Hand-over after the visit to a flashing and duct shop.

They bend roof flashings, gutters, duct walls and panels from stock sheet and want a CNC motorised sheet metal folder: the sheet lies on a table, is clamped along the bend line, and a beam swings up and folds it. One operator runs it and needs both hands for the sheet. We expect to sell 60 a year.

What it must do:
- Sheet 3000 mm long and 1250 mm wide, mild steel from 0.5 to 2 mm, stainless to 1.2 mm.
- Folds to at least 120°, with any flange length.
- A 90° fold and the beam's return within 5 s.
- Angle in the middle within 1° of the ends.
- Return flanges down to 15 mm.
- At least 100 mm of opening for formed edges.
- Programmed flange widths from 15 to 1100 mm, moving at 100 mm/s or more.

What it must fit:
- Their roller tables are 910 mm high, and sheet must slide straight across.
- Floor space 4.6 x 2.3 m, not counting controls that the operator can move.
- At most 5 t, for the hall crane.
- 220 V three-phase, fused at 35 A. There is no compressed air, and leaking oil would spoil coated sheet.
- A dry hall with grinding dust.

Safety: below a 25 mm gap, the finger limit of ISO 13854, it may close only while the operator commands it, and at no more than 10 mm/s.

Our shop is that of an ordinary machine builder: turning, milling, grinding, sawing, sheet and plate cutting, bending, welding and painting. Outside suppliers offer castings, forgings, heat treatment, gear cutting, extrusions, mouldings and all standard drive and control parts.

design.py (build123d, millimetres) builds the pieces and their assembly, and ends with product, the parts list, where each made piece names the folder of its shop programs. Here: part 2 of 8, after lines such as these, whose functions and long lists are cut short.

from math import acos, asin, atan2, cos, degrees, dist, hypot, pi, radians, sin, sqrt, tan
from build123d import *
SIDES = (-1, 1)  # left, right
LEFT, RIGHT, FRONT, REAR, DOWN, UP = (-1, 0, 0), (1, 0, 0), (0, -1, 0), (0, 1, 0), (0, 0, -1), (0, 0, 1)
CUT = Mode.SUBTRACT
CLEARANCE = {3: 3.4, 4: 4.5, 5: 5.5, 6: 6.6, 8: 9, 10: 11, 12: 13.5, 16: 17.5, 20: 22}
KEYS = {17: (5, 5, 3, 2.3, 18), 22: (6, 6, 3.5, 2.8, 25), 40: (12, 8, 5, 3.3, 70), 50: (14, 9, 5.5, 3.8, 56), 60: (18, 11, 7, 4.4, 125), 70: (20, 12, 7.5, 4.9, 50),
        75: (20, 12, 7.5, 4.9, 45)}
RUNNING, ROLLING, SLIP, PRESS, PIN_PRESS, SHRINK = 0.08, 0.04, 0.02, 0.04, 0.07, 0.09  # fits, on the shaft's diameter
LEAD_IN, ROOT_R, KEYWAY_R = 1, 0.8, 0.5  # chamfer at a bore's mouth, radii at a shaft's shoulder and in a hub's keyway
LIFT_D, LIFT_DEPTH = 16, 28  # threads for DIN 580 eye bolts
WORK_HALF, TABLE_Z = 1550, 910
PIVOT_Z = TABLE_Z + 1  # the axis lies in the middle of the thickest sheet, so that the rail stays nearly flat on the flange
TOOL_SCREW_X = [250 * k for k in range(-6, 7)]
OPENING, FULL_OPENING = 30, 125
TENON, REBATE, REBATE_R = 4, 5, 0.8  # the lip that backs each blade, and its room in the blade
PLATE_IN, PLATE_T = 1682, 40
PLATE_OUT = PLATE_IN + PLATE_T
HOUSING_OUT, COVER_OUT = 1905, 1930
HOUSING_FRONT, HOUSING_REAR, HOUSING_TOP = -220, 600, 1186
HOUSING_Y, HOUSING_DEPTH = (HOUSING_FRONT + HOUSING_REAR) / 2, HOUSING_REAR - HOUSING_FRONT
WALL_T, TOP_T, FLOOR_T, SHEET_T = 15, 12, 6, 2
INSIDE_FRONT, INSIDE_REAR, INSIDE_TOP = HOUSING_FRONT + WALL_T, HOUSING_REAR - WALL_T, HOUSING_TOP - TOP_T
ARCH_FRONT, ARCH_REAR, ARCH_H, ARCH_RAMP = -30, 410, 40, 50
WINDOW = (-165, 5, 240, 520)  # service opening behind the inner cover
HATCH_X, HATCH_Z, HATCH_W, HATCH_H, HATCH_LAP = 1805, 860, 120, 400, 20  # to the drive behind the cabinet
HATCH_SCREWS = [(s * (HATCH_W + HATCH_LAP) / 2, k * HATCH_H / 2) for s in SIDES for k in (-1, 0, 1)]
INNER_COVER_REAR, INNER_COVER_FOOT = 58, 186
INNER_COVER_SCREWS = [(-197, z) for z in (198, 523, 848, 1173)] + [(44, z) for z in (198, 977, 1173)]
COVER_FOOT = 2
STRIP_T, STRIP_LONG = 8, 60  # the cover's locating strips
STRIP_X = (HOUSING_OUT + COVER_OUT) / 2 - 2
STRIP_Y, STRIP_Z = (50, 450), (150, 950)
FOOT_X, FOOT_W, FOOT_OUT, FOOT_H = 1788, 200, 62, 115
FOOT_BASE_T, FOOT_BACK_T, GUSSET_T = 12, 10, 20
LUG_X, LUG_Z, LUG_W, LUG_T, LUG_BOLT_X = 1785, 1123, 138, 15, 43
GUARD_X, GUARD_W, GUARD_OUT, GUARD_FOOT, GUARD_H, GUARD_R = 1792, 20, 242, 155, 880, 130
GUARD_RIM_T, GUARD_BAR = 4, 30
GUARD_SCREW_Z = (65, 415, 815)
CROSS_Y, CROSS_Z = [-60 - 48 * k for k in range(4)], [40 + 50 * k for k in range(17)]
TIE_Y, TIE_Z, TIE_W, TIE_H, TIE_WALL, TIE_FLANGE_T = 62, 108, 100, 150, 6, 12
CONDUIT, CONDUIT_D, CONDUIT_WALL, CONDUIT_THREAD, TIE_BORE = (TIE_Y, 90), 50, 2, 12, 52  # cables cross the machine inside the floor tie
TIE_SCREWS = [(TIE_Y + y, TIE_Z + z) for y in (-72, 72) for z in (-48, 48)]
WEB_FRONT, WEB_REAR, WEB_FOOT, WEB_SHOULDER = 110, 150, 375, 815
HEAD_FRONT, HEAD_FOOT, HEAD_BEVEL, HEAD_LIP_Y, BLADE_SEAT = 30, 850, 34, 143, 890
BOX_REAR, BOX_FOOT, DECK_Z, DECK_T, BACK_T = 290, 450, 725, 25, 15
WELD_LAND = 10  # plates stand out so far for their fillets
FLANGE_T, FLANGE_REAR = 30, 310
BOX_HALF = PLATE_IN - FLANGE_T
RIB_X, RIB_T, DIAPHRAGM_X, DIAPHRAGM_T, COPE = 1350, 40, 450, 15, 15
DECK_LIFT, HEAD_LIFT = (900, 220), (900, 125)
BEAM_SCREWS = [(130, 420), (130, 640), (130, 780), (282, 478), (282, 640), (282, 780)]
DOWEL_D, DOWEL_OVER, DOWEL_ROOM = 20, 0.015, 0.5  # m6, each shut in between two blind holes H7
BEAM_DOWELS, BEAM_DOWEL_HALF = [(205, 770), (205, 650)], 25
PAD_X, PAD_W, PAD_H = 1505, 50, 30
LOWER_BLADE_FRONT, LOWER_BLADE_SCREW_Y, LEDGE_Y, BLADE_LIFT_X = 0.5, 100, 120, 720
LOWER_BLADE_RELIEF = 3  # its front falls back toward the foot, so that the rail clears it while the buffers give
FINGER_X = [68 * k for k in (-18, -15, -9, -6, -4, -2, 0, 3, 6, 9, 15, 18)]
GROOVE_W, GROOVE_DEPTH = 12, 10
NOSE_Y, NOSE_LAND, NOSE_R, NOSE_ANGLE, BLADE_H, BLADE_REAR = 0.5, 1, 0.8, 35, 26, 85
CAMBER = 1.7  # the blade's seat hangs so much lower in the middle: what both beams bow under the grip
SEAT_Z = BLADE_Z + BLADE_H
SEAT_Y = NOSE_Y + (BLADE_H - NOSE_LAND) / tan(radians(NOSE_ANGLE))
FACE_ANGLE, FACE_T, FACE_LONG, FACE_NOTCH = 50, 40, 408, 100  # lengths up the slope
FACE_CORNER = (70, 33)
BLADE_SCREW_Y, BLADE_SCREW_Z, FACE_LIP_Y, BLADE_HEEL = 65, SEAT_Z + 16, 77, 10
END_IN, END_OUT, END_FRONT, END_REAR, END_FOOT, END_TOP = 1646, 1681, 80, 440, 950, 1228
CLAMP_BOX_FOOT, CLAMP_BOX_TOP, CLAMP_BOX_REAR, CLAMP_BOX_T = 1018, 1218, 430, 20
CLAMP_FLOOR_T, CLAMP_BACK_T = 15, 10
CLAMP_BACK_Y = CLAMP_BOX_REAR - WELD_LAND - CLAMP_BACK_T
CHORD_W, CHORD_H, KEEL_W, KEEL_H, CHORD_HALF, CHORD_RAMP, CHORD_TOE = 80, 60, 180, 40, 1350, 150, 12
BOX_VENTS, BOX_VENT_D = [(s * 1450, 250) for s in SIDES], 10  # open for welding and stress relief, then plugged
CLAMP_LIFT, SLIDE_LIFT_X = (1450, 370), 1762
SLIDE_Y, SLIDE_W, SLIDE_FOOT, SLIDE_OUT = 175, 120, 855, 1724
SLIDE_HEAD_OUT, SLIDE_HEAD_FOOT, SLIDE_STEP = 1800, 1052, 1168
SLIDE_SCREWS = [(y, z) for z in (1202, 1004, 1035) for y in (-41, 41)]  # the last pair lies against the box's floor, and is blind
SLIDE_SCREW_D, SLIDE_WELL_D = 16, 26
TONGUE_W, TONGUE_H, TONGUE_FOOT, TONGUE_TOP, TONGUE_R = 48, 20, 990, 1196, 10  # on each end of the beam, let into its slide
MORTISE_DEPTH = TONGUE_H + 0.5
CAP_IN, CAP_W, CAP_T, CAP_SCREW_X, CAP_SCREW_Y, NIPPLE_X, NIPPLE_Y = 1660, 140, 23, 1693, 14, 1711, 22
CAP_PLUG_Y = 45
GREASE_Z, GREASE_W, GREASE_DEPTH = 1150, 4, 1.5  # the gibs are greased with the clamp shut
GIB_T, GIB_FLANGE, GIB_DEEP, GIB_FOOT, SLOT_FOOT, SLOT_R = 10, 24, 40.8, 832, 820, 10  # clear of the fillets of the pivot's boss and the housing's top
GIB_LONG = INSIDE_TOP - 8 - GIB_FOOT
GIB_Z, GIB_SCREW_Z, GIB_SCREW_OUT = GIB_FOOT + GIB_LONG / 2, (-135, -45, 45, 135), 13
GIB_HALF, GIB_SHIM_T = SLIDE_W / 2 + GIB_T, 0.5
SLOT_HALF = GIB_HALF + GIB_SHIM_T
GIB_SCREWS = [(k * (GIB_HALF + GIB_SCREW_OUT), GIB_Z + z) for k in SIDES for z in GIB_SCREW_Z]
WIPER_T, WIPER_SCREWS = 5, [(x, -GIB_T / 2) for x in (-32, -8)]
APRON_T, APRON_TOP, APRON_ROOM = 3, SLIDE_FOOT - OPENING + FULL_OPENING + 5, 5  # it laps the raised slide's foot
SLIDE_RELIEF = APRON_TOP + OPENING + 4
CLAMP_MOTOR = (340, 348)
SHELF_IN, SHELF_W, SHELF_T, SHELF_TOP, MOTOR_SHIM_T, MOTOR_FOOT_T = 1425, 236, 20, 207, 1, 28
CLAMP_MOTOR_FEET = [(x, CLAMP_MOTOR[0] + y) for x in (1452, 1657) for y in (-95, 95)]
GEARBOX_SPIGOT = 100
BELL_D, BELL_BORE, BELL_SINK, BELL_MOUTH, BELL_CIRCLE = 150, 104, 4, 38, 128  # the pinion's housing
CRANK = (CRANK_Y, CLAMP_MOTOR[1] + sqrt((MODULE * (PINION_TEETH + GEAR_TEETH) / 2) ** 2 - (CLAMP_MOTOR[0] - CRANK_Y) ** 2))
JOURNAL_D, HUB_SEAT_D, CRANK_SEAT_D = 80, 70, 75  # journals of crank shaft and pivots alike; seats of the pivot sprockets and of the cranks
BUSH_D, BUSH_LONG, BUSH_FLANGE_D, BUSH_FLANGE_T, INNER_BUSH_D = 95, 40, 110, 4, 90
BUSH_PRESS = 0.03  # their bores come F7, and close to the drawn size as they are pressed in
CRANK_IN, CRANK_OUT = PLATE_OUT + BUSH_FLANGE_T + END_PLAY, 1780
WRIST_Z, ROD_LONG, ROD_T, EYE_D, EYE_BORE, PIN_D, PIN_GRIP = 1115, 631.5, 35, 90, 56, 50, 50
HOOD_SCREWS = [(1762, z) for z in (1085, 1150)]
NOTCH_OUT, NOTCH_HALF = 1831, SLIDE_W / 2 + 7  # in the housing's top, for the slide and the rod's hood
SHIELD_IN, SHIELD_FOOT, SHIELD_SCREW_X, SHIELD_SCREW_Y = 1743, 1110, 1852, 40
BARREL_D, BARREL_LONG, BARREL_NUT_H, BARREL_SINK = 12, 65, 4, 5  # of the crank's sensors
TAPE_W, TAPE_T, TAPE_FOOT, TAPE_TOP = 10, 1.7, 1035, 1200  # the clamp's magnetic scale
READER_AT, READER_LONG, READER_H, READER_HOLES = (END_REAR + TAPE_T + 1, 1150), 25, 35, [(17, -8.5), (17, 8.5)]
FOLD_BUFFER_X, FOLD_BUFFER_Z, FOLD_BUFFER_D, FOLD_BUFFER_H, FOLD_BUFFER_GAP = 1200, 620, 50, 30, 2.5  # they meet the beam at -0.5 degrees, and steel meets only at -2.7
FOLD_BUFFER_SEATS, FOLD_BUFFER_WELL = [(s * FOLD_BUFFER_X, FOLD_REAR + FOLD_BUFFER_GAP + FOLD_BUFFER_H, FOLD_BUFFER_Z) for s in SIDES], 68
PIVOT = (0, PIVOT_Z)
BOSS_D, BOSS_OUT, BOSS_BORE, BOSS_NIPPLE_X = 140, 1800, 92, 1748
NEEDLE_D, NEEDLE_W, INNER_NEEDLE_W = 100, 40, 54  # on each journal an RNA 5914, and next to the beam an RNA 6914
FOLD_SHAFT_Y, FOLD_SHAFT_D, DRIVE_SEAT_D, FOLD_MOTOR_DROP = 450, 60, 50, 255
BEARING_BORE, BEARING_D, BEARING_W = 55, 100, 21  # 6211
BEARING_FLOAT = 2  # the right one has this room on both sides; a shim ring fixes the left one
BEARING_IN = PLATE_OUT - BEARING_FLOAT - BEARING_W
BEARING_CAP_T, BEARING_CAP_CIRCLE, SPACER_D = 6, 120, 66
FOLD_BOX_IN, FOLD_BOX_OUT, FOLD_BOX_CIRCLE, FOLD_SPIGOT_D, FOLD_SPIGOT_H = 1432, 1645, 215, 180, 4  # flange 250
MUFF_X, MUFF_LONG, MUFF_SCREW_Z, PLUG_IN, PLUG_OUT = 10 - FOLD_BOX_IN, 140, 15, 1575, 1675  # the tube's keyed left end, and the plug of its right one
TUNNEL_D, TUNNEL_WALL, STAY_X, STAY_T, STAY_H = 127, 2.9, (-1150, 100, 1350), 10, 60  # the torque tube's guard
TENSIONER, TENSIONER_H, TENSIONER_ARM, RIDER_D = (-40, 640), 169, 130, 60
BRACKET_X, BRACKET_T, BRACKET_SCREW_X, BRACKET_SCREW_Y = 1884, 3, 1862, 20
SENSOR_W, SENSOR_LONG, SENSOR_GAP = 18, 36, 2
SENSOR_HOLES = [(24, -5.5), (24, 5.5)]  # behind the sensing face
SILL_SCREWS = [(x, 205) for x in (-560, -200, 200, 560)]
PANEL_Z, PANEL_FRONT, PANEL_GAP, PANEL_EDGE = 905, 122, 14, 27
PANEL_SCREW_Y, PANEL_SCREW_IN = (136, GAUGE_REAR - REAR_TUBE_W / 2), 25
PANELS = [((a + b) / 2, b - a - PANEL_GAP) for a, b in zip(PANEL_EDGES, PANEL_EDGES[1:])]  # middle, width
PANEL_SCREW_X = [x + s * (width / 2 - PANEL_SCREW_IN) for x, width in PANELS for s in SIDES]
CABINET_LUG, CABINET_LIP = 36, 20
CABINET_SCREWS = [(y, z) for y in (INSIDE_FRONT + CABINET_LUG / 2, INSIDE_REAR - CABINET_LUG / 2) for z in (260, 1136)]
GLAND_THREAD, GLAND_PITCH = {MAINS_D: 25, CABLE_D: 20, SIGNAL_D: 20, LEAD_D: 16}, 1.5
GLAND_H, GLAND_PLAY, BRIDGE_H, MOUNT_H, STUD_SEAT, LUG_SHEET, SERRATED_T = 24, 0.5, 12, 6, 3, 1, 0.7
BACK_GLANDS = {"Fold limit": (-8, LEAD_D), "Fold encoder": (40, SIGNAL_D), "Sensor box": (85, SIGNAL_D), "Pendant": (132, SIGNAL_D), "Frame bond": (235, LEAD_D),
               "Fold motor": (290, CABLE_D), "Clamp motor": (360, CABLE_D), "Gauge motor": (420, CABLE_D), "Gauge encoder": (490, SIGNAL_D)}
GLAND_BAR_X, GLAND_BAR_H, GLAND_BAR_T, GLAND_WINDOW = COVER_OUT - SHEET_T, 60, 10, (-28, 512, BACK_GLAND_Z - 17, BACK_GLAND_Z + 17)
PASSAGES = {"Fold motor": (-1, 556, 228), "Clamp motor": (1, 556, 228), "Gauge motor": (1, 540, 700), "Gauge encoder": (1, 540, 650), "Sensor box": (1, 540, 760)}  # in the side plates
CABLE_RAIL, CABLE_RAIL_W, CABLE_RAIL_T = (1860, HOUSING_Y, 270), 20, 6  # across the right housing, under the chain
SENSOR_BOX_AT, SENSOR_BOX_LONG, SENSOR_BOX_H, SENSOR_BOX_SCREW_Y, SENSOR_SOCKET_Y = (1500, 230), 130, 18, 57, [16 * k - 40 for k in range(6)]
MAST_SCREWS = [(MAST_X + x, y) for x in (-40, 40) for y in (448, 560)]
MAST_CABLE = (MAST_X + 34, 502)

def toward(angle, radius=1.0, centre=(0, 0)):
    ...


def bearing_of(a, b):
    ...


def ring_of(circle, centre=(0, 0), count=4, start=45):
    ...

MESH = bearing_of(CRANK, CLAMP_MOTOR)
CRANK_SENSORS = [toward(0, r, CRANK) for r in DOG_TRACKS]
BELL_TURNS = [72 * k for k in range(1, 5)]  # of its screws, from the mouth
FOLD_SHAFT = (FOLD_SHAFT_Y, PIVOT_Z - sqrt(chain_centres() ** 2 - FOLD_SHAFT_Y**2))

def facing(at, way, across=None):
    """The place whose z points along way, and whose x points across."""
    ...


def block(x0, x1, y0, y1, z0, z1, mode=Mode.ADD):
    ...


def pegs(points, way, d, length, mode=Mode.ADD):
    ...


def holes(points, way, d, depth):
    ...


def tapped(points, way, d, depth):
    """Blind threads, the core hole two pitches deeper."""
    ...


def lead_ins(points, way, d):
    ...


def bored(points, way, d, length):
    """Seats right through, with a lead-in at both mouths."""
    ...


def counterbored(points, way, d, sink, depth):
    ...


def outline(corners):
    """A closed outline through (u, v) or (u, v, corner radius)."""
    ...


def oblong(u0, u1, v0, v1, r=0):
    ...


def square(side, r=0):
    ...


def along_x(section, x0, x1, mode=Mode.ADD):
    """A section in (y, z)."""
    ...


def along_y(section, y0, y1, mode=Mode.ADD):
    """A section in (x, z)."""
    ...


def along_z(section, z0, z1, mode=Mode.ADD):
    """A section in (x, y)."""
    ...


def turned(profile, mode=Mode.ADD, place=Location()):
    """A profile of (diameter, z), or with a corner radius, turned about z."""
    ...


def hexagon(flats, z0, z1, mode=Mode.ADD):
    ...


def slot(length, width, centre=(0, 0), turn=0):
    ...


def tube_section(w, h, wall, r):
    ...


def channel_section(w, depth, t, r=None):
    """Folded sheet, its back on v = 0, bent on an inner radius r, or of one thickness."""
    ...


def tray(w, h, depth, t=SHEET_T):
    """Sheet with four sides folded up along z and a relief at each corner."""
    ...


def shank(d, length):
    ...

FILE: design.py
def make_key(d):
    width, high, _, _, length = KEYS[d]
    with BuildPart() as part:
        along_z(slot(length, width), 0, high)
        chamfer(part.edges().group_by(Axis.Z)[-1], 0.5 if width > 8 else 0.25)
    return part.part


def make_ring(bore, d, length, inside=0, outside=0):
    """With chamfers of these sizes on its bore and its rim."""
    inner = [(bore + 2 * inside, length), (bore, length - inside), (bore, inside), (bore + 2 * inside, 0)]
    outer = [(d - 2 * outside, 0), (d, outside), (d, length - outside), (d - 2 * outside, length)]
    with BuildPart() as part:
        turned(list(dict.fromkeys(inner + outer)))
    return part.part


def raceway(d):
    """Between a ball bearing's rings: the balls run in a deep groove."""
    return [(d, 0), (d, BEARING_W / 2 - 5), (d - 2, BEARING_W / 2 - 4), (d - 2, BEARING_W / 2 + 4), (d, BEARING_W / 2 + 5), (d, BEARING_W)]


def make_bearing_ring(race, seat):
    edge = seat + (2 if race > seat else -2) * LEAD_IN
    with BuildPart() as part:
        turned([*raceway(race), (edge, BEARING_W), (seat, BEARING_W - LEAD_IN), (seat, LEAD_IN), (edge, 0)])
    return part.part


def make_needle_bearing(wide):
    """The outer ring with its two ribs and its grease groove; the rollers are drawn as their envelope."""
    rib, rim, middle = 4, NEEDLE_D - 2 * LEAD_IN, wide / 2
    half = [(JOURNAL_D, rib), (JOURNAL_D + 3, rib), (JOURNAL_D + 3, 0), (rim, 0), (NEEDLE_D, LEAD_IN), (NEEDLE_D, middle - 2), (rim, middle - 1)]
    with BuildPart() as part:
        turned(half + [(d, wide - z) for d, z in reversed(half)])
    return part.part


def make_plain_bush(bore, d, length):
    return make_ring(bore, d + BUSH_PRESS, length, 0.5, 0.5)


def make_flanged_bush():
    d = BUSH_D + BUSH_PRESS
    with BuildPart() as part:
        turned([(JOURNAL_D, 1 - BUSH_LONG), (JOURNAL_D + 2, -BUSH_LONG), (d - 1, -BUSH_LONG), (d, 2 - BUSH_LONG), (d, 0), (BUSH_FLANGE_D, 0), (BUSH_FLANGE_D, BUSH_FLANGE_T),
                (JOURNAL_D + 4, BUSH_FLANGE_T), (JOURNAL_D, BUSH_FLANGE_T - 2)])
    return part.part


def make_limit_sensor():
    """It senses toward -x, and is screwed down on z = 0."""
    with BuildPart() as part:
        along_x(oblong(-SENSOR_W / 2, SENSOR_W / 2, 0, SENSOR_W, 1), 0, SENSOR_LONG)
        holes([(*p, 0) for p in SENSOR_HOLES], UP, CLEARANCE[3], SENSOR_W)
    return part.part


def make_crank_sensor():  # sensor M12
    with BuildPart() as part:
        turned([*shank(BARREL_D, BARREL_LONG), (BARREL_D, -0.5), (BARREL_D - 1, 0), (0, 0)])
    return part.part


def make_scale_tape():
    with BuildPart() as part:
        block(-TAPE_W, 0, 0, TAPE_T, TAPE_FOOT, TAPE_TOP)
    return part.part


def make_scale_reader():
    """It reads toward -x, and is screwed down on z = 0."""
    with BuildPart() as part:
        along_z(oblong(0, READER_LONG, -READER_H / 2, READER_H / 2, 1.5), 0, TAPE_W)
        holes([(*p, 0) for p in READER_HOLES], UP, CLEARANCE[3], TAPE_W)
    return part.part


def make_sensor_box():
    """Six four-pole M8 sockets, two signals each, on one cable; the spare one is capped."""
    with BuildPart() as part:
        along_z(oblong(-15, 15, -SENSOR_BOX_LONG / 2, SENSOR_BOX_LONG / 2, 4), 0, SENSOR_BOX_H)
        pegs([(0, SENSOR_SOCKET_Y[0], SENSOR_BOX_H)], UP, 10, 3)
        holes([(0, y, SENSOR_BOX_H) for y in SENSOR_SOCKET_Y[1:]], DOWN, 7, 7)
        holes([(0, s * SENSOR_BOX_SCREW_Y, 0) for s in SIDES], UP, CLEARANCE[4], SENSOR_BOX_H)
    return part.part


def nipple_head(place, d=6):
    turned([(0, 0), (d, 0), (d, 4), (4.5, 6), (6.5, 8), (6.5, 9.5), (4, 11), (0, 11)], place=place)


def make_grease_nipple():
    with BuildPart() as part:
        pegs([(0, 0, 0)], DOWN, 8, 6)
        hexagon(9, 0, 3.5)
        nipple_head(Location(), 8)
    return part.part


def make_buffer(d, high, stud, length):
    with BuildPart() as part:
        turned([(0, -length), (stud, -length), (stud, 0), (d, 0), (d, high, 3), (0, high)])
    return part.part


def make_gland(cable):
    d = GLAND_THREAD[cable]
    with BuildPart() as part:
        turned([(0, -9), (d, -9), (d, 0), (d + 2, 0), (d + 2, GLAND_H, 4), (0, GLAND_H)])
        hexagon(d + 4, 0, 4)
        hexagon(d + 4, 9, 18)
        holes([(0, 0, -9)], UP, cable, GLAND_H + 9)
    return part.part


def make_earth_stud():
    with BuildPart() as part:
        turned([(0, 0), (14, 0), (14, STUD_SEAT), (6, STUD_SEAT), (6, 13.5), (5, 14), (0, 14)])
    return part.part


def make_serrated_washer():
    with BuildPart() as part:
        along_z(outline([toward(40 * k + turn, r) for k in range(9) for turn, r in ((0, 4.2), (4, 5.5), (30, 5.5), (30, 4.2))]), 0, SERRATED_T)
        holes([(0, 0, 0)], UP, 6.4, SERRATED_T)
    return part.part


def make_tie_mount():
    with BuildPart() as part:
        along_z(square(28, 3), 0, 2)
        along_y(outline([(-10, 2), (10, 2), (6, MOUNT_H), (-6, MOUNT_H)]), -3, 3)
        block(-3, 3, -3, 3, 2, MOUNT_H - 1.5, CUT)
    return part.part


# ---------------------------------------------------------------- Side frames


def side_plate(side):
    """What both side plates have. The inner face lies on x = 0."""
    face, inward, out = side * PLATE_T, (-side, 0, 0), (side, 0, 0)
    slot_front, slot_rear = SLIDE_Y - SLOT_HALF, SLIDE_Y + SLOT_HALF
    along_x(outline([(INSIDE_FRONT, 0), (ARCH_FRONT, 0), (ARCH_FRONT + ARCH_RAMP, ARCH_H), (ARCH_REAR - ARCH_RAMP, ARCH_H), (ARCH_REAR, 0), (INSIDE_REAR, 0),
                     (INSIDE_REAR, HOUSING_TOP), (slot_rear, HOUSING_TOP), (slot_rear, SLOT_FOOT, SLOT_R), (slot_front, SLOT_FOOT, SLOT_R), (slot_front, HOUSING_TOP),
                     (INSIDE_FRONT, HOUSING_TOP)]), 0, face)
    along_x(oblong(*WINDOW, 40), 0, face, CUT)
    holes([(0, *PIVOT)], out, NEEDLE_D, PLATE_T)  # housing seat RNA 6914
    lead_ins([(0, *PIVOT)], out, NEEDLE_D)
    holes([(0, *CRANK)], out, BUSH_D, PLATE_T)
    lead_ins([(face, *CRANK)], inward, BUSH_D)
    holes([(0, *FOLD_SHAFT)], out, BEARING_D - 8, PLATE_T)
    holes([(face, *FOLD_SHAFT)], inward, BEARING_D, PLATE_OUT - BEARING_IN + (BEARING_FLOAT if side > 0 else 0))  # housing seat 6211
    lead_ins([(face, *FOLD_SHAFT)], inward, BEARING_D)
    holes([(0, *CONDUIT)], out, TIE_BORE, PLATE_T)
    counterbored([(face, *p) for p in BEAM_SCREWS], inward, 16, 17, PLATE_T)
    holes([(0, *p) for p in BEAM_DOWELS], out, DOWEL_D, BEAM_DOWEL_HALF + DOWEL_ROOM)
    tapped([(face, *p) for p in ring_of(BEARING_CAP_CIRCLE, FOLD_SHAFT)], inward, 6, 14)
    tapped([(face, SLIDE_Y + y, z) for y, z in GIB_SCREWS], inward, 8, 18)
    tapped([(face, *TENSIONER)], inward, 12, 24)
    glands = [(face, y, z) for s, y, z in PASSAGES.values() if s == side]
    holes(glands, inward, 20, 14)
    holes(glands, inward, 20 - GLAND_PITCH, PLATE_T)
    tapped([(0, *p) for p in TIE_SCREWS], out, 12, 22)
    tapped([(0, *p) for p in INNER_COVER_SCREWS], out, 6, 13)


def make_left_side_plate():
    with BuildPart() as part:
        side_plate(-1)
        counterbored([(-PLATE_T, *p) for p in ring_of(FOLD_BOX_CIRCLE, FOLD_SHAFT)], RIGHT, 16, 17, PLATE_T)
        holes([(0, *FOLD_SHAFT)], LEFT, FOLD_SPIGOT_D, FOLD_SPIGOT_H + 1)  # it centres the gearmotor on the bearing
    return part.part


def make_right_side_plate():
    with BuildPart() as part:
        side_plate(1)
        holes([(0, *CLAMP_MOTOR)], RIGHT, GEARBOX_SPIGOT, PLATE_T)  # bored with the crank's seat, it sets the gears' centres
        holes([(PLATE_T, *CLAMP_MOTOR)], LEFT, BELL_D, BELL_SINK)
        tapped([(PLATE_T - BELL_SINK, *toward(MESH + 180 + turn, BELL_CIRCLE / 2, CLAMP_MOTOR)) for turn in BELL_TURNS], LEFT, 10, 28)
        holes([(0, *p) for p in CRANK_SENSORS], RIGHT, BARREL_D + 0.5, PLATE_T)  # sensor bracket M12
        holes([(PLATE_T, *p) for p in CRANK_SENSORS], LEFT, 25, BARREL_SINK)
        tapped([(0, READER_AT[0] + u, READER_AT[1] + v) for u, v in READER_HOLES], RIGHT, 3, 9)
    return part.part


def housing_wall():
    block(0, HOUSING_OUT - PLATE_IN, -WALL_T / 2, WALL_T / 2, 0, HOUSING_TOP)
    holes([(LUG_X - PLATE_IN + s * LUG_BOLT_X, -WALL_T / 2, LUG_Z) for s in SIDES], REAR, CLEARANCE[16], WALL_T)


def make_housing_wall():
    with BuildPart() as part:
        housing_wall()
        holes([(GUARD_X - PLATE_IN, -WALL_T / 2, GUARD_FOOT + z) for z in GUARD_SCREW_Z], REAR, 8, WALL_T)
    return part.part


def hatch_outline(over, r):
    return oblong(-HATCH_W / 2 - over, HATCH_W / 2 + over, -HATCH_H / 2 - over, HATCH_H / 2 + over, r)


def make_hatch_wall():
    """Behind the right housing: chain, gears and pivot are greased and the pull rod is set through it, with the cabinet in place."""
    x = HATCH_X - PLATE_IN
    with BuildPart() as part:
        housing_wall()
        along_y(Pos(x, HATCH_Z) * hatch_outline(0, 30), -WALL_T / 2, WALL_T / 2, CUT)
        holes([(x + u, WALL_T / 2, HATCH_Z + v) for u, v in HATCH_SCREWS], FRONT, 6, WALL_T)
    return part.part


def make_hatch_cover():
    with BuildPart() as part:
        along_y(hatch_outline(HATCH_LAP, 8), 0, SHEET_T)
        holes([(u, 0, v) for u, v in HATCH_SCREWS], REAR, CLEARANCE[6], SHEET_T)
    return part.part


def housing_top(side):
    """Notched for the slide and the pull rod. Its edge at the side plate lies on x = 0."""
    wide, notch, half = side * (HOUSING_OUT - PLATE_OUT), side * (NOTCH_OUT - PLATE_OUT), NOTCH_HALF
    along_z(outline([(0, INSIDE_FRONT), (wide, INSIDE_FRONT), (wide, INSIDE_REAR), (0, INSIDE_REAR), (0, SLIDE_Y + half), (notch, SLIDE_Y + half, 8),
                     (notch, SLIDE_Y - half, 8), (0, SLIDE_Y - half)]), 0, TOP_T)
    holes([(side * (BRACKET_SCREW_X - PLATE_OUT), s * BRACKET_SCREW_Y, 0) for s in SIDES], UP, 6, TOP_T)
    holes([(side * (SHIELD_SCREW_X - PLATE_OUT), SLIDE_Y + s * SHIELD_SCREW_Y, 0) for s in SIDES], UP, 6, TOP_T)


def make_left_housing_top():
    with BuildPart() as part:
        housing_top(-1)
    return part.part


def make_right_housing_top():
    with BuildPart() as part:
        housing_top(1)
        holes([(x - PLATE_OUT, y, 0) for x, y in MAST_SCREWS], UP, 10, TOP_T)
        holes([(MAST_CABLE[0] - PLATE_OUT, MAST_CABLE[1], 0)], UP, 25, TOP_T)
    return part.part


def make_chain_shield():
    """A well under the notch in the housing's top, which keeps fingers from the chain. The origin is the middle of the notch's outer edge."""
    t, foot, ear = SHEET_T, SHIELD_FOOT - INSIDE_TOP, SHIELD_SCREW_X - NOTCH_OUT
    with BuildPart() as part:
        along_z(Pos(t, 0) * Rot(0, 0, 90) * channel_section(2 * (NOTCH_HALF + t), NOTCH_OUT + t - SHIELD_IN, t), foot, -2 * t - 1)
        along_y(outline([(0, -3 * t), (0, 0, 2 * t), (ear + 11, 0), (ear + 11, -t), (t, -t, t), (t, -3 * t)]), 2 * t - NOTCH_HALF, NOTCH_HALF - 2 * t)
        holes([(ear, s * SHIELD_SCREW_Y, 0) for s in SIDES], DOWN, CLEARANCE[6], t)
    return part.part


def make_housing_floor():
    edge = COVER_OUT - 2 * SHEET_T - PLATE_OUT
    with BuildPart() as part:
        block(0, edge, INSIDE_FRONT - HOUSING_Y, INSIDE_REAR - HOUSING_Y, 0, FLOOR_T)
        block(HOUSING_OUT + 1 - PLATE_OUT, edge, 2 * SHEET_T - HOUSING_DEPTH / 2, HOUSING_DEPTH / 2 - 2 * SHEET_T, 0, FLOOR_T)
    return part.part


def make_pivot_boss():
    """Its waist is the shoulder of both needle bearings, and holds their grease."""
    long = BOSS_OUT - PLATE_OUT
    with BuildPart() as part:
        turned([(BOSS_BORE, INNER_NEEDLE_W - PLATE_T), (NEEDLE_D, INNER_NEEDLE_W - PLATE_T), (NEEDLE_D, 0), (BOSS_D, 0), (BOSS_D, long - 2), (BOSS_D - 4, long),
                (NEEDLE_D + 2 * LEAD_IN, long), (NEEDLE_D, long - LEAD_IN), (NEEDLE_D, long - NEEDLE_W), (BOSS_BORE, long - NEEDLE_W)])  # housing seat RNA 5914
        holes([(BOSS_D / 2, 0, BOSS_NIPPLE_X - PLATE_OUT)], LEFT, 8, BOSS_D / 2)
    return part.part


def make_cover_strip():
    """Welded on the housing's edge; the cover's flange lies on z = 0."""
    with BuildPart() as part:
        block(HOUSING_OUT - STRIP_X, 9.5, -STRIP_LONG / 2, STRIP_LONG / 2, -STRIP_T, 0)
        holes([(0, 0, 0)], DOWN, 6, STRIP_T)
    return part.part


def make_cabinet_lug():
    with BuildPart() as part:
        block(-CABINET_LUG / 2, CABINET_LUG / 2, -CABINET_LUG / 2, CABINET_LUG / 2, -56, 0)
        tapped([(0, 0, 0)], DOWN, 10, 25)
    return part.part


def make_foot_base():
    with BuildPart() as part:
        block(-FOOT_W / 2, FOOT_W / 2, -FOOT_OUT, 0, 0, FOOT_BASE_T)
        holes([(0, -38, 0)], UP, 24, FOOT_BASE_T)  # for an M20 floor anchor
    return part.part


def make_foot_back():
    with BuildPart() as part:
        block(-FOOT_W / 2, FOOT_W / 2, -FOOT_BACK_T, 0, FOOT_BASE_T, FOOT_H)
    return part.part


def make_foot_gusset():
    with BuildPart() as part:
        along_x(outline([(-FOOT_BACK_T, FOOT_BASE_T), (-FOOT_OUT, FOOT_BASE_T), (-FOOT_BACK_T - 4, FOOT_H), (-FOOT_BACK_T, FOOT_H)]), -GUSSET_T / 2, GUSSET_T / 2)
    return part.part


def make_lug_plate():
    half, foot, eaves, ridge = LUG_W / 2, -35, 21, 62
    with BuildPart() as part:
        along_y(outline([(-half, foot), (half, foot), (half, eaves), (15, ridge), (-15, ridge), (-half, eaves)]), -LUG_T, 0)
        holes([(s * LUG_BOLT_X, 0, 0) for s in SIDES], FRONT, CLEARANCE[16], LUG_T)
    return part.part


def make_lug_eye():
    thick, eye = 25, (-58, 26)
    with BuildPart() as part:
        along_x(outline([(-LUG_T, -35), (-48, -35), (-102, -2, 44), (-102, 70, 44), (-32, 70, 20), (-LUG_T, 62)]), -thick / 2, thick / 2)
        holes([(-thick / 2, *eye)], RIGHT, 48, thick)
    return part.part


def make_motor_shelf():
    with BuildPart() as part:
        block(SHELF_IN - PLATE_IN, 0, -SHELF_W / 2, SHELF_W / 2, -SHELF_T, 0)
        holes([(x - PLATE_IN, y - CLAMP_MOTOR[0], 0) for x, y in CLAMP_MOTOR_FEET], DOWN, 16, SHELF_T)
    return part.part


def make_shelf_gusset():
    with BuildPart() as part:
        along_y(outline([(0, 0), (-240, 0), (-240, -8), (0, -136)]), -SHELF_T / 2, SHELF_T / 2)
    return part.part


def make_tie_bridge():
    """Welded on where a cable is tied."""
    with BuildPart() as part:
        along_y(outline([(-20, 0), (20, 0), (20, BRIDGE_H, 3), (-20, BRIDGE_H, 3)]), -3, 3)
        block(-8, 8, -3, 3, 0, BRIDGE_H / 2, CUT)
    return part.part


def make_cable_rail():
    with BuildPart() as part:
        block(-CABLE_RAIL_W / 2, CABLE_RAIL_W / 2, INSIDE_FRONT - HOUSING_Y, INSIDE_REAR - HOUSING_Y, -CABLE_RAIL_T, 0)
    return part.part


def make_gland_bar():
    """Welded across the right housing, it keeps the cables when the cabinet is unplugged and lifted off. Its glands are closed from inside the cabinet."""
    with BuildPart() as part:
        block(-GLAND_BAR_T, 0, INSIDE_FRONT + CABINET_LUG, INSIDE_REAR - CABINET_LUG, -GLAND_BAR_H / 2, GLAND_BAR_H / 2)
        for y, cable in BACK_GLANDS.values():
            holes([(0, y, 0)], LEFT, GLAND_THREAD[cable], GLAND_BAR_T)
    return part.part


def make_inner_cover():
    """It slides in from the front, round the pivot."""
    mouth = BUSH_FLANGE_D + 2
    with BuildPart() as part:
        block(-SHEET_T / 2, SHEET_T / 2, HOUSING_FRONT, INNER_COVER_REAR, INNER_COVER_FOOT, HOUSING_TOP)
        along_x(slot(2 * mouth, mouth, (mouth / 2, PIVOT_Z)), -SHEET_T, SHEET_T, CUT)
        holes([(-SHEET_T / 2, *p) for p in INNER_COVER_SCREWS], RIGHT, CLEARANCE[6], SHEET_T)
    return part.part

def side_cover(side):
    """Its outer face lies on x = 0. The screws are on top and at the rear."""
    add(facing((0, HOUSING_Y, (HOUSING_TOP + COVER_FOOT) / 2), (-side, 0, 0)) * tray(HOUSING_DEPTH, HOUSING_TOP - COVER_FOOT, COVER_OUT - HOUSING_OUT - 0.5))
    x = side * (STRIP_X - COVER_OUT)
    holes([(x, y, HOUSING_TOP) for y in STRIP_Y], DOWN, CLEARANCE[6], SHEET_T)
    holes([(x, HOUSING_REAR, z) for z in STRIP_Z], FRONT, CLEARANCE[6], SHEET_T)


def make_left_cover():
    with BuildPart() as part:
        side_cover(-1)
    return part.part


def make_right_cover():
    with BuildPart() as part:
        side_cover(1)
        holes([(0, *p) for p in CABINET_SCREWS], LEFT, CLEARANCE[10], SHEET_T)
        along_x(oblong(*GLAND_WINDOW, 8), -SHEET_T, 0, CUT)
    return part.part


def guard_outline(inset, rear=0):
    r = GUARD_R - inset
    return outline([(rear, inset), (inset - GUARD_OUT, inset, r), (inset - GUARD_OUT, GUARD_H - inset, r), (rear, GUARD_H - inset)])


def make_guard_rim():
    with BuildPart() as part:
        along_x(guard_outline(0), -GUARD_W / 2, GUARD_W / 2)
        along_x(guard_outline(GUARD_RIM_T), -GUARD_W / 2, GUARD_W / 2, CUT)
    return part.part


def make_guard_bar():
    with BuildPart() as part:
        block(-GUARD_W / 2, GUARD_W / 2, -GUARD_BAR, 0, GUARD_RIM_T, GUARD_H - GUARD_RIM_T)
        counterbored([(0, -GUARD_BAR, z) for z in GUARD_SCREW_Z], REAR, 8, 9, GUARD_BAR)
    return part.part


def make_guard_sheet():
    span, arm = 14, 3.5
    cross = outline([p for u, v in ((1, 0), (0, 1), (-1, 0), (0, -1)) for p in ((u * span + v * arm, v * span - u * arm), (u * span - v * arm, v * span + u * arm), ((u - v) * arm, (u + v) * arm))])

    def clear_of_rim(y, z):
        return hypot(max(-y - GUARD_OUT + GUARD_R, 0), max(abs(z - GUARD_H / 2) - GUARD_H / 2 + GUARD_R, 0)) < GUARD_R - 1.6 * span

    crosses = [Pos(y, z) * cross.wire() for y in CROSS_Y for z in CROSS_Z if clear_of_rim(y, z)]
    with BuildPart() as part:
        along_x(Face(guard_outline(GUARD_RIM_T, -GUARD_BAR).wire(), crosses), -SHEET_T / 2, SHEET_T / 2)
    return part.part


def make_tie_tube():
    with BuildPart() as part:
        along_x(tube_section(TIE_W, TIE_H, TIE_WALL, 2 * TIE_WALL), TIE_FLANGE_T - PLATE_IN, PLATE_IN - TIE_FLANGE_T)
    return part.part


def make_tie_flange():
    with BuildPart() as part:
        along_x(oblong(-90, 90, -TIE_H / 2, TIE_H / 2, 5), -TIE_FLANGE_T, 0)
        holes([(0, y - TIE_Y, z - TIE_Z) for y, z in TIE_SCREWS], LEFT, CLEARANCE[12], TIE_FLANGE_T)
        holes([(0, 0, CONDUIT[1] - TIE_Z)], LEFT, TIE_BORE, TIE_FLANGE_T)
    return part.part


def make_conduit_bush():
    """It draws the conduit tight against the side plate, and its rounded lip covers the tube's edge."""
    bore, d, high = CONDUIT_D - 2 * CONDUIT_WALL, CONDUIT_D + 8, CONDUIT_THREAD + 4
    with BuildPart() as part:
        turned([(CONDUIT_D, 0), (d, 0), (d, high, 2), (bore, high, 3), (bore, CONDUIT_THREAD), (CONDUIT_D, CONDUIT_THREAD)])
    return part.part


# ---------------------------------------------------------------- Lower beam


def make_lower_beam_web():
    with BuildPart() as part:
        block(-PLATE_IN, PLATE_IN, WEB_FRONT, WEB_REAR, WEB_FOOT, WEB_SHOULDER)
        block(-BOX_HALF, BOX_HALF, WEB_FRONT, WEB_REAR, WEB_SHOULDER, HEAD_FOOT)
        for s in SIDES:
            tapped([(s * PLATE_IN, y, z) for y, z in BEAM_SCREWS if y < WEB_REAR], (-s, 0, 0), 16, 26)
        holes(FOLD_BUFFER_SEATS, FRONT, FOLD_BUFFER_WELL, FOLD_BUFFER_H)
        tapped(FOLD_BUFFER_SEATS, REAR, 10, 18)
    return part.part


def make_lower_beam_head():
    lip = BLADE_SEAT + TENON
    with BuildPart() as part:
        along_x(outline([(HEAD_FRONT, BLADE_SEAT), (HEAD_FRONT, HEAD_FOOT + HEAD_BEVEL), (HEAD_FRONT + HEAD_BEVEL, HEAD_FOOT), (WEB_REAR, HEAD_FOOT), (WEB_REAR, lip), (HEAD_LIP_Y, lip),
                         (HEAD_LIP_Y, BLADE_SEAT)]), -WORK_HALF, WORK_HALF)
        tapped([(x, LOWER_BLADE_SCREW_Y, BLADE_SEAT) for x, _ in PANELS], DOWN, 10, 20)
        tapped([(s * HEAD_LIFT[0], HEAD_LIFT[1], BLADE_SEAT) for s in SIDES], DOWN, LIFT_D, LIFT_DEPTH)
    return part.part


def make_lower_beam_deck():
    with BuildPart() as part:
        block(-BOX_HALF, BOX_HALF, WEB_REAR, BOX_REAR + WELD_LAND, DECK_Z - DECK_T, DECK_Z)
        holes([(*p, DECK_Z) for p in SILL_SCREWS], DOWN, 12, DECK_T)
        holes([(s * DECK_LIFT[0], DECK_LIFT[1], DECK_Z) for s in SIDES], DOWN, LIFT_D, DECK_T)  # they also vent the box
        tapped([(SENSOR_BOX_AT[0], SENSOR_BOX_AT[1] + s * SENSOR_BOX_SCREW_Y, DECK_Z) for s in SIDES], DOWN, 4, 10)
    return part.part


def make_lower_beam_floor():
    with BuildPart() as part:
        block(-BOX_HALF, BOX_HALF, WEB_REAR, BOX_REAR + WELD_LAND, BOX_FOOT, BOX_FOOT + DECK_T)
    return part.part


def make_lower_beam_back():
    with BuildPart() as part:
        block(-BOX_HALF, BOX_HALF, BOX_REAR - BACK_T, BOX_REAR, BOX_FOOT + DECK_T, DECK_Z - DECK_T)
    return part.part


def box_rib(thick):
    """Across the lower beam's box, coped for the fillets along the web."""
    rear, foot, top = BOX_REAR - BACK_T, BOX_FOOT + DECK_T, DECK_Z - DECK_T
    along_x(outline([(WEB_REAR + COPE, foot), (rear, foot), (rear, top), (WEB_REAR + COPE, top), (WEB_REAR, top - COPE), (WEB_REAR, foot + COPE)]), -thick / 2, thick / 2)


def make_lower_beam_rib():
    with BuildPart() as part:
        box_rib(RIB_T)
        bored([(-RIB_T / 2, *CRANK)], RIGHT, INNER_BUSH_D, RIB_T)
    return part.part


def make_lower_beam_diaphragm():
    with BuildPart() as part:
        box_rib(DIAPHRAGM_T)
        holes([(-DIAPHRAGM_T / 2, *CRANK)], RIGHT, JOURNAL_D + 8, DIAPHRAGM_T)
    return part.part


def make_right_lower_beam_flange():
    x = -FLANGE_T / 2
    with BuildPart() as part:
        block(x, -x, WEB_REAR, FLANGE_REAR, BOX_FOOT, WEB_SHOULDER)
        holes([(x, *CRANK)], RIGHT, INNER_BUSH_D + 4, FLANGE_T)
        holes([(x, y, z) for y, z in BEAM_SCREWS if y > WEB_REAR], RIGHT, 16, FLANGE_T)
        holes([(-x, *p) for p in BEAM_DOWELS], LEFT, DOWEL_D, BEAM_DOWEL_HALF)
    return part.part


def make_left_lower_beam_flange():
    right = make_right_lower_beam_flange()
    with BuildPart() as part:
        mirror(right, Plane.YZ)
    return part.part


def make_shaft_tunnel():
    with BuildPart() as part:
        start = (MUFF_X + 2 * MUFF_SCREW_Z, 0, 0)
        long = PLATE_IN - 4 - start[0]
        pegs([start], RIGHT, TUNNEL_D, long)
        holes([start], RIGHT, TUNNEL_D - 2 * TUNNEL_WALL, long)
    return part.part


def make_tunnel_stay():
    foot = BOX_REAR - FOLD_SHAFT_Y
    with BuildPart() as part:
        along_x(outline([(foot, -STAY_H), (-18, -STAY_H / 2 - 8), (-18, STAY_H / 2 + 8), (foot, STAY_H)]), -STAY_T / 2, STAY_T / 2)
        holes([(-STAY_T / 2, 0, 0)], RIGHT, TUNNEL_D, STAY_T)
    return part.part


def make_transport_pad():
    with BuildPart() as part:
        block(-PAD_W / 2, PAD_W / 2, 0, 30, -PAD_H, 0)
    return part.part


def make_lower_blade():
    ledge, foot = PANEL_Z - TABLE_Z, BLADE_SEAT - TABLE_Z
    with BuildPart() as part:
        along_x(outline([(LOWER_BLADE_FRONT, 0), (LEDGE_Y, 0), (LEDGE_Y, ledge, REBATE_R), (WEB_REAR, ledge), (WEB_REAR, foot + REBATE), (HEAD_LIP_Y, foot + REBATE, REBATE_R),
                         (HEAD_LIP_Y, foot), (LOWER_BLADE_FRONT + LOWER_BLADE_RELIEF, foot), (LOWER_BLADE_FRONT, -LOWER_BLADE_RELIEF)]), -WORK_HALF, WORK_HALF)
        with BuildSketch():
            with Locations(*[(x, WEB_REAR / 2) for x in FINGER_X]):
                Rectangle(GROOVE_W, WEB_REAR)
        extrude(amount=-GROOVE_DEPTH, mode=CUT)
        counterbored([(x, LOWER_BLADE_SCREW_Y, 0) for x, _ in PANELS], DOWN, 10, 11, -foot)
        holes([(x, PANEL_SCREW_Y[0], 0) for x in PANEL_SCREW_X], DOWN, 5, -foot)
        holes([(s * BLADE_LIFT_X, (LEDGE_Y + HEAD_LIP_Y) / 2, 0) for s in SIDES], DOWN, 10, -foot)  # for eye bolts
    return part.part


# ---------------------------------------------------------------- Clamping beam

FACE_PLANE = Plane((0, SEAT_Y, SEAT_Z), RIGHT, (0, -sin(radians(FACE_ANGLE)), cos(radians(FACE_ANGLE))))
GREASE_GROOVES = [[(NIPPLE_X - PLATE_OUT, s * (GIB_LONG / 2 - 12)) for s in SIDES], *[[(x, z) for x in (-33, -5)] for z in GIB_SCREW_Z]]  # on a gib's face, end to end


def behind_face(z):
    """y of the sloping plate's back at this height."""
    return SEAT_Y + FACE_T / sin(radians(FACE_ANGLE)) + (z - SEAT_Z) / tan(radians(FACE_ANGLE))


def face_outline():
    half = [(WORK_HALF, 0), (WORK_HALF, FACE_NOTCH), (END_IN, FACE_NOTCH), (END_IN, FACE_LONG - FACE_CORNER[1]), (END_IN - FACE_CORNER[0], FACE_LONG)]
    return outline(half + [(-x, v) for x, v in reversed(half)])


def seat_camber():
    """The line of the blade's seat, seen from the front."""
    return Edge.make_three_point_arc((-WORK_HALF - 2, SEAT_Z + CAMBER), (0, SEAT_Z), (WORK_HALF + 2, SEAT_Z + CAMBER))


def make_clamp_beam_face():
    """Its screws draw the blade up to the cambered seat, so that it grips the middle of the sheet first and is straight under load."""
    with BuildPart() as part:
        extrude(FACE_PLANE * face_outline(), -FACE_T, dir=FACE_PLANE.z_dir)
        block(-END_IN, END_IN, 0, END_REAR, TABLE_Z, SEAT_Z - TENON, CUT)
        with BuildSketch(Plane.XZ):  # the blade's seat
            with BuildLine():
                seat = add(seat_camber()).edge()
                Polyline(seat @ 1, ((seat @ 1).X, TABLE_Z), ((seat @ 0).X, TABLE_Z), seat @ 0)
            make_face()
        extrude(amount=FACE_LIP_Y, dir=REAR, mode=CUT)
        holes([(x, BLADE_SCREW_Y, SEAT_Z - TENON) for x in TOOL_SCREW_X], UP, CLEARANCE[10], FACE_T)
        holes([(x, BLADE_SCREW_Y, BLADE_SCREW_Z) for x in TOOL_SCREW_X], UP, 18, FACE_T)
    return part.part


def clamp_box_plate(z, top):
    along_x(outline([(behind_face(z), z), (CLAMP_BOX_REAR, z), (CLAMP_BOX_REAR, top), (behind_face(top), top)]), -END_IN, END_IN)


def make_clamp_beam_floor():
    with BuildPart() as part:
        clamp_box_plate(CLAMP_BOX_FOOT, CLAMP_BOX_FOOT + CLAMP_FLOOR_T)
        holes([(*p, CLAMP_BOX_FOOT) for p in BOX_VENTS], UP, BOX_VENT_D, CLAMP_FLOOR_T)
    return part.part


def make_clamp_beam_top():
    with BuildPart() as part:
        clamp_box_plate(CLAMP_BOX_TOP - CLAMP_BOX_T, CLAMP_BOX_TOP)
        holes([(s * CLAMP_LIFT[0], CLAMP_LIFT[1], CLAMP_BOX_TOP) for s in SIDES], DOWN, LIFT_D, CLAMP_BOX_T)
    return part.part


def make_clamp_beam_back():
    with BuildPart() as part:
        block(-END_IN, END_IN, CLAMP_BACK_Y, CLAMP_BACK_Y + CLAMP_BACK_T, CLAMP_BOX_FOOT + CLAMP_FLOOR_T, CLAMP_BOX_TOP - CLAMP_BOX_T)
    return part.part


def chord_outline(high):
    """A bar that stiffens the beam where the sheet bends it most; its ends run out in ramps."""
    half = [(CHORD_HALF, 0), (CHORD_HALF, CHORD_TOE), (CHORD_HALF - CHORD_RAMP * high / CHORD_H, high)]
    return outline(half + [(-x, z) for x, z in reversed(half)])


def make_clamp_beam_chord():
    with BuildPart() as part:
        along_y(chord_outline(CHORD_H), -CHORD_W, 0)
    return part.part


def make_clamp_beam_keel():
    """Behind the box's floor, clear of the flanges that stand on the table; it also keeps the sloping section from bowing forward or back."""
    with BuildPart() as part:
        along_z(chord_outline(KEEL_W), 0, KEEL_H)
    return part.part


def make_clamp_beam_rib():
    foot, top = CLAMP_BOX_FOOT + CLAMP_FLOOR_T, CLAMP_BOX_TOP - CLAMP_BOX_T
    with BuildPart() as part:
        along_x(outline([(behind_face(foot + COPE), foot), (CLAMP_BACK_Y, foot), (CLAMP_BACK_Y, top), (behind_face(top) + COPE, top), (behind_face(top - COPE), top - COPE),
                         (behind_face(foot + COPE), foot + COPE)]), -DIAPHRAGM_T / 2, DIAPHRAGM_T / 2)
    return part.part


def tongue_corners():
    half = (TONGUE_W - SLIP) / 2
    return [(SLIDE_Y + y, z, TONGUE_R) for y, z in ((-half, TONGUE_FOOT), (half, TONGUE_FOOT), (half, TONGUE_TOP), (-half, TONGUE_TOP))]


def slide_mortise():
    return oblong(-TONGUE_W / 2, TONGUE_W / 2, TONGUE_FOOT - TONGUE_R - 2, TONGUE_TOP, TONGUE_R - 1)


def make_right_beam_end():
    """Its outer face lies on x = 0. The tongue's top takes the rod's pull and its flanks the nose's moment; the screws keep the joint shut."""
    with BuildPart() as part:
        block(END_IN - END_OUT, 0, END_FRONT, END_REAR, END_FOOT, END_TOP)
        along_x(outline(tongue_corners()), 0, TONGUE_H)
        holes([(0, SLIDE_Y + y, z) for y, z in SLIDE_SCREWS[:4]], LEFT, SLIDE_SCREW_D, END_OUT - END_IN)
        tapped([(0, SLIDE_Y + y, z) for y, z in SLIDE_SCREWS[4:]], LEFT, SLIDE_SCREW_D, 25)
    return part.part


def make_left_beam_end():
    right = make_right_beam_end()
    with BuildPart() as part:
        mirror(right, Plane.YZ)
    return part.part


def make_upper_blade():  # straight, as it is ground and as it stands under load
    with BuildPart() as part:
        along_x(outline([(NOSE_Y, 0, NOSE_R), (NOSE_Y, NOSE_LAND), (SEAT_Y, BLADE_H), (FACE_LIP_Y, BLADE_H), (FACE_LIP_Y, BLADE_H - REBATE, REBATE_R), (BLADE_REAR, BLADE_H - REBATE),
                         (BLADE_REAR, BLADE_HEEL), (BLADE_REAR - BLADE_HEEL, 0)]), -WORK_HALF, WORK_HALF)
        tapped([(x, BLADE_SCREW_Y, BLADE_H) for x in TOOL_SCREW_X], DOWN, 10, 17)
    return part.part


def make_slide_block():
    """It runs between the gibs and carries the pull rod's pin. Its face on the beam lies on x = 0."""
    half, neck, seat, head = (SLIDE_W - 0.1) / 2, SLIDE_OUT - END_OUT, CRANK_OUT - END_OUT, SLIDE_HEAD_OUT - END_OUT
    nipple = NIPPLE_X - END_OUT
    with BuildPart() as part:
        along_y(outline([(APRON_ROOM, SLIDE_FOOT), (neck, SLIDE_FOOT), (neck, SLIDE_HEAD_FOOT), (seat, SLIDE_HEAD_FOOT), (seat, SLIDE_STEP), (head, SLIDE_STEP), (head, END_TOP), (0, END_TOP),
                         (0, SLIDE_RELIEF), (APRON_ROOM, SLIDE_RELIEF)]), -half, half)
        holes([(0, *p) for p in SLIDE_SCREWS], RIGHT, CLEARANCE[SLIDE_SCREW_D], neck)
        holes([(neck, *p) for p in SLIDE_SCREWS], RIGHT, SLIDE_WELL_D, head)
        along_x(slide_mortise(), 0, MORTISE_DEPTH, CUT)
        holes([(0, 0, WRIST_Z)], RIGHT, 16, seat)  # to drive the pin out
        holes([(seat, 0, WRIST_Z)], LEFT, PIN_D, PIN_GRIP)
        lead_ins([(seat, 0, WRIST_Z)], LEFT, PIN_D)
        tapped([(SLIDE_LIFT_X - END_OUT, 0, END_TOP)], DOWN, LIFT_D, LIFT_DEPTH)
        tapped([(CAP_SCREW_X - END_OUT, s * CAP_SCREW_Y, END_TOP) for s in SIDES], DOWN, 10, 21)
        for s in SIDES:  # the hood's screws, and grease ways to both sliding faces
            tapped([(x - END_OUT, s * half, z) for x, z in HOOD_SCREWS], (0, -s, 0), 4, 8)
            holes([(nipple, s * NIPPLE_Y, END_TOP)], DOWN, 10, END_TOP - GREASE_Z + 8)
            holes([(nipple, s * half, GREASE_Z)], (0, -s, 0), 5, half - NIPPLE_Y)
    return part.part


def make_hole_plug():
    """Flush in the well over a screw, where its soft skirt grips."""
    d = SLIDE_WELL_D + 0.3
    with BuildPart() as part:
        turned([(0, 0), (d, 0), (d, -8), (d - 1, -10), (d - 4, -10), (d - 4, -2), (0, -2)])
    return part.part


def make_slide_cap():
    out = SLIDE_OUT - END_OUT
    with BuildPart() as part:
        block(CAP_IN - END_OUT, out, -CAP_W / 2, CAP_W / 2, 0, CAP_T)
        counterbored([(CAP_SCREW_X - END_OUT, s * CAP_SCREW_Y, CAP_T) for s in SIDES], DOWN, 10, 11, CAP_T)
        holes([(NIPPLE_X - END_OUT, s * NIPPLE_Y, 0) for s in SIDES], UP, 8, CAP_T)
        tapped([(out, s * CAP_PLUG_Y, CAP_T / 2) for s in SIDES], LEFT, 10, 15)
    return part.part


def make_gib():
    """An angle that lines the side plate's slot; x = 0 is the plate's outer face, y = 0 the back of its leg."""
    with BuildPart() as part:
        along_z(outline([(-GIB_DEEP, 0), (0, 0), (0, GIB_FLANGE), (GIB_T, GIB_FLANGE), (GIB_T, -GIB_T), (-GIB_DEEP, -GIB_T)]), -GIB_LONG / 2, GIB_LONG / 2)
        holes([(0, GIB_SCREW_OUT, z) for z in GIB_SCREW_Z], RIGHT, CLEARANCE[8], GIB_T)
        for a, b in GREASE_GROOVES:
            along_y(slot(dist(a, b) + GREASE_W, GREASE_W, ((a[0] + b[0]) / 2, (a[1] + b[1]) / 2), bearing_of(a, b)), -GIB_T, GREASE_DEPTH - GIB_T, CUT)
        for s in SIDES:  # either end can lie on top
            tapped([(*p, s * GIB_LONG / 2) for p in WIPER_SCREWS], (0, 0, -s), 4, 9)
    return part.part


def make_gib_shim():
    """Stuck on the gib's back. Its thickness is picked to give the slide its play, and again as the gib wears."""
    with BuildPart() as part:
        block(1 - PLATE_T, -1, 0, GIB_SHIM_T, -GIB_LONG / 2, GIB_LONG / 2)
    return part.part


def make_slot_cover():
    """It shuts the side plate's slot under the raised slide; its foot is folded in against the plate."""
    t, wide, foot = SHEET_T, GIB_HALF + GIB_FLANGE, SLOT_FOOT - 3 * SHEET_T
    half = [(wide, foot + 2 * t), (wide, GIB_Z - 30, 4), (NOTCH_HALF, GIB_Z - 30, 4), (NOTCH_HALF, min(z for _, z in SLIDE_SCREWS) - OPENING - 17, 4)]
    with BuildPart() as part:
        along_x(outline(half + [(-p[0], *p[1:]) for p in reversed(half)]), 0, t)
        along_y(outline([(t, foot + 3 * t), (t, foot, 2 * t), (0.5 - GIB_T, foot), (0.5 - GIB_T, foot + t), (0, foot + t, t), (0, foot + 3 * t)]), -wide, wide)
        holes([(0, y, z) for y, z in GIB_SCREWS if z < GIB_Z], RIGHT, CLEARANCE[8], SHEET_T)
    return part.part


def make_slot_apron():
    """Welded to the slot cover, it reaches through between the gibs and shuts the slot on the working side; the slide's foot runs behind it."""
    t, face, foot = APRON_T, -GIB_T - PLATE_T, SLOT_FOOT + 0.5
    with BuildPart() as part:
        along_y(outline([(0, foot), (0, foot + t), (face + t, foot + t, t), (face + t, APRON_TOP), (face, APRON_TOP), (face, foot, 2 * t)]), 1 - SLIDE_W / 2, SLIDE_W / 2 - 1)
    return part.part


def make_way_wiper():
    """On a gib's end, its lip against the slide; z = 0 is its middle."""
    half = WIPER_T / 2
    with BuildPart() as part:
        along_x(outline([(-0.5, -half), (-0.5, half), (1 - GIB_T, half), (-GIB_T - 0.05, 0.3), (-GIB_T - 0.05, -0.3), (1 - GIB_T, -half)]), 0.5 - PLATE_T, -0.5)
        holes([(*p, -half) for p in WIPER_SCREWS], UP, CLEARANCE[4], WIPER_T)
    return part.part


# ---------------------------------------------------------------- Clamp drive

CRANK_LONG = CRANK_OUT - CRANK_IN
CRANK_KEY_Z = CRANK_IN + 23.5
SLING_D, SLING_Y = 24, 90
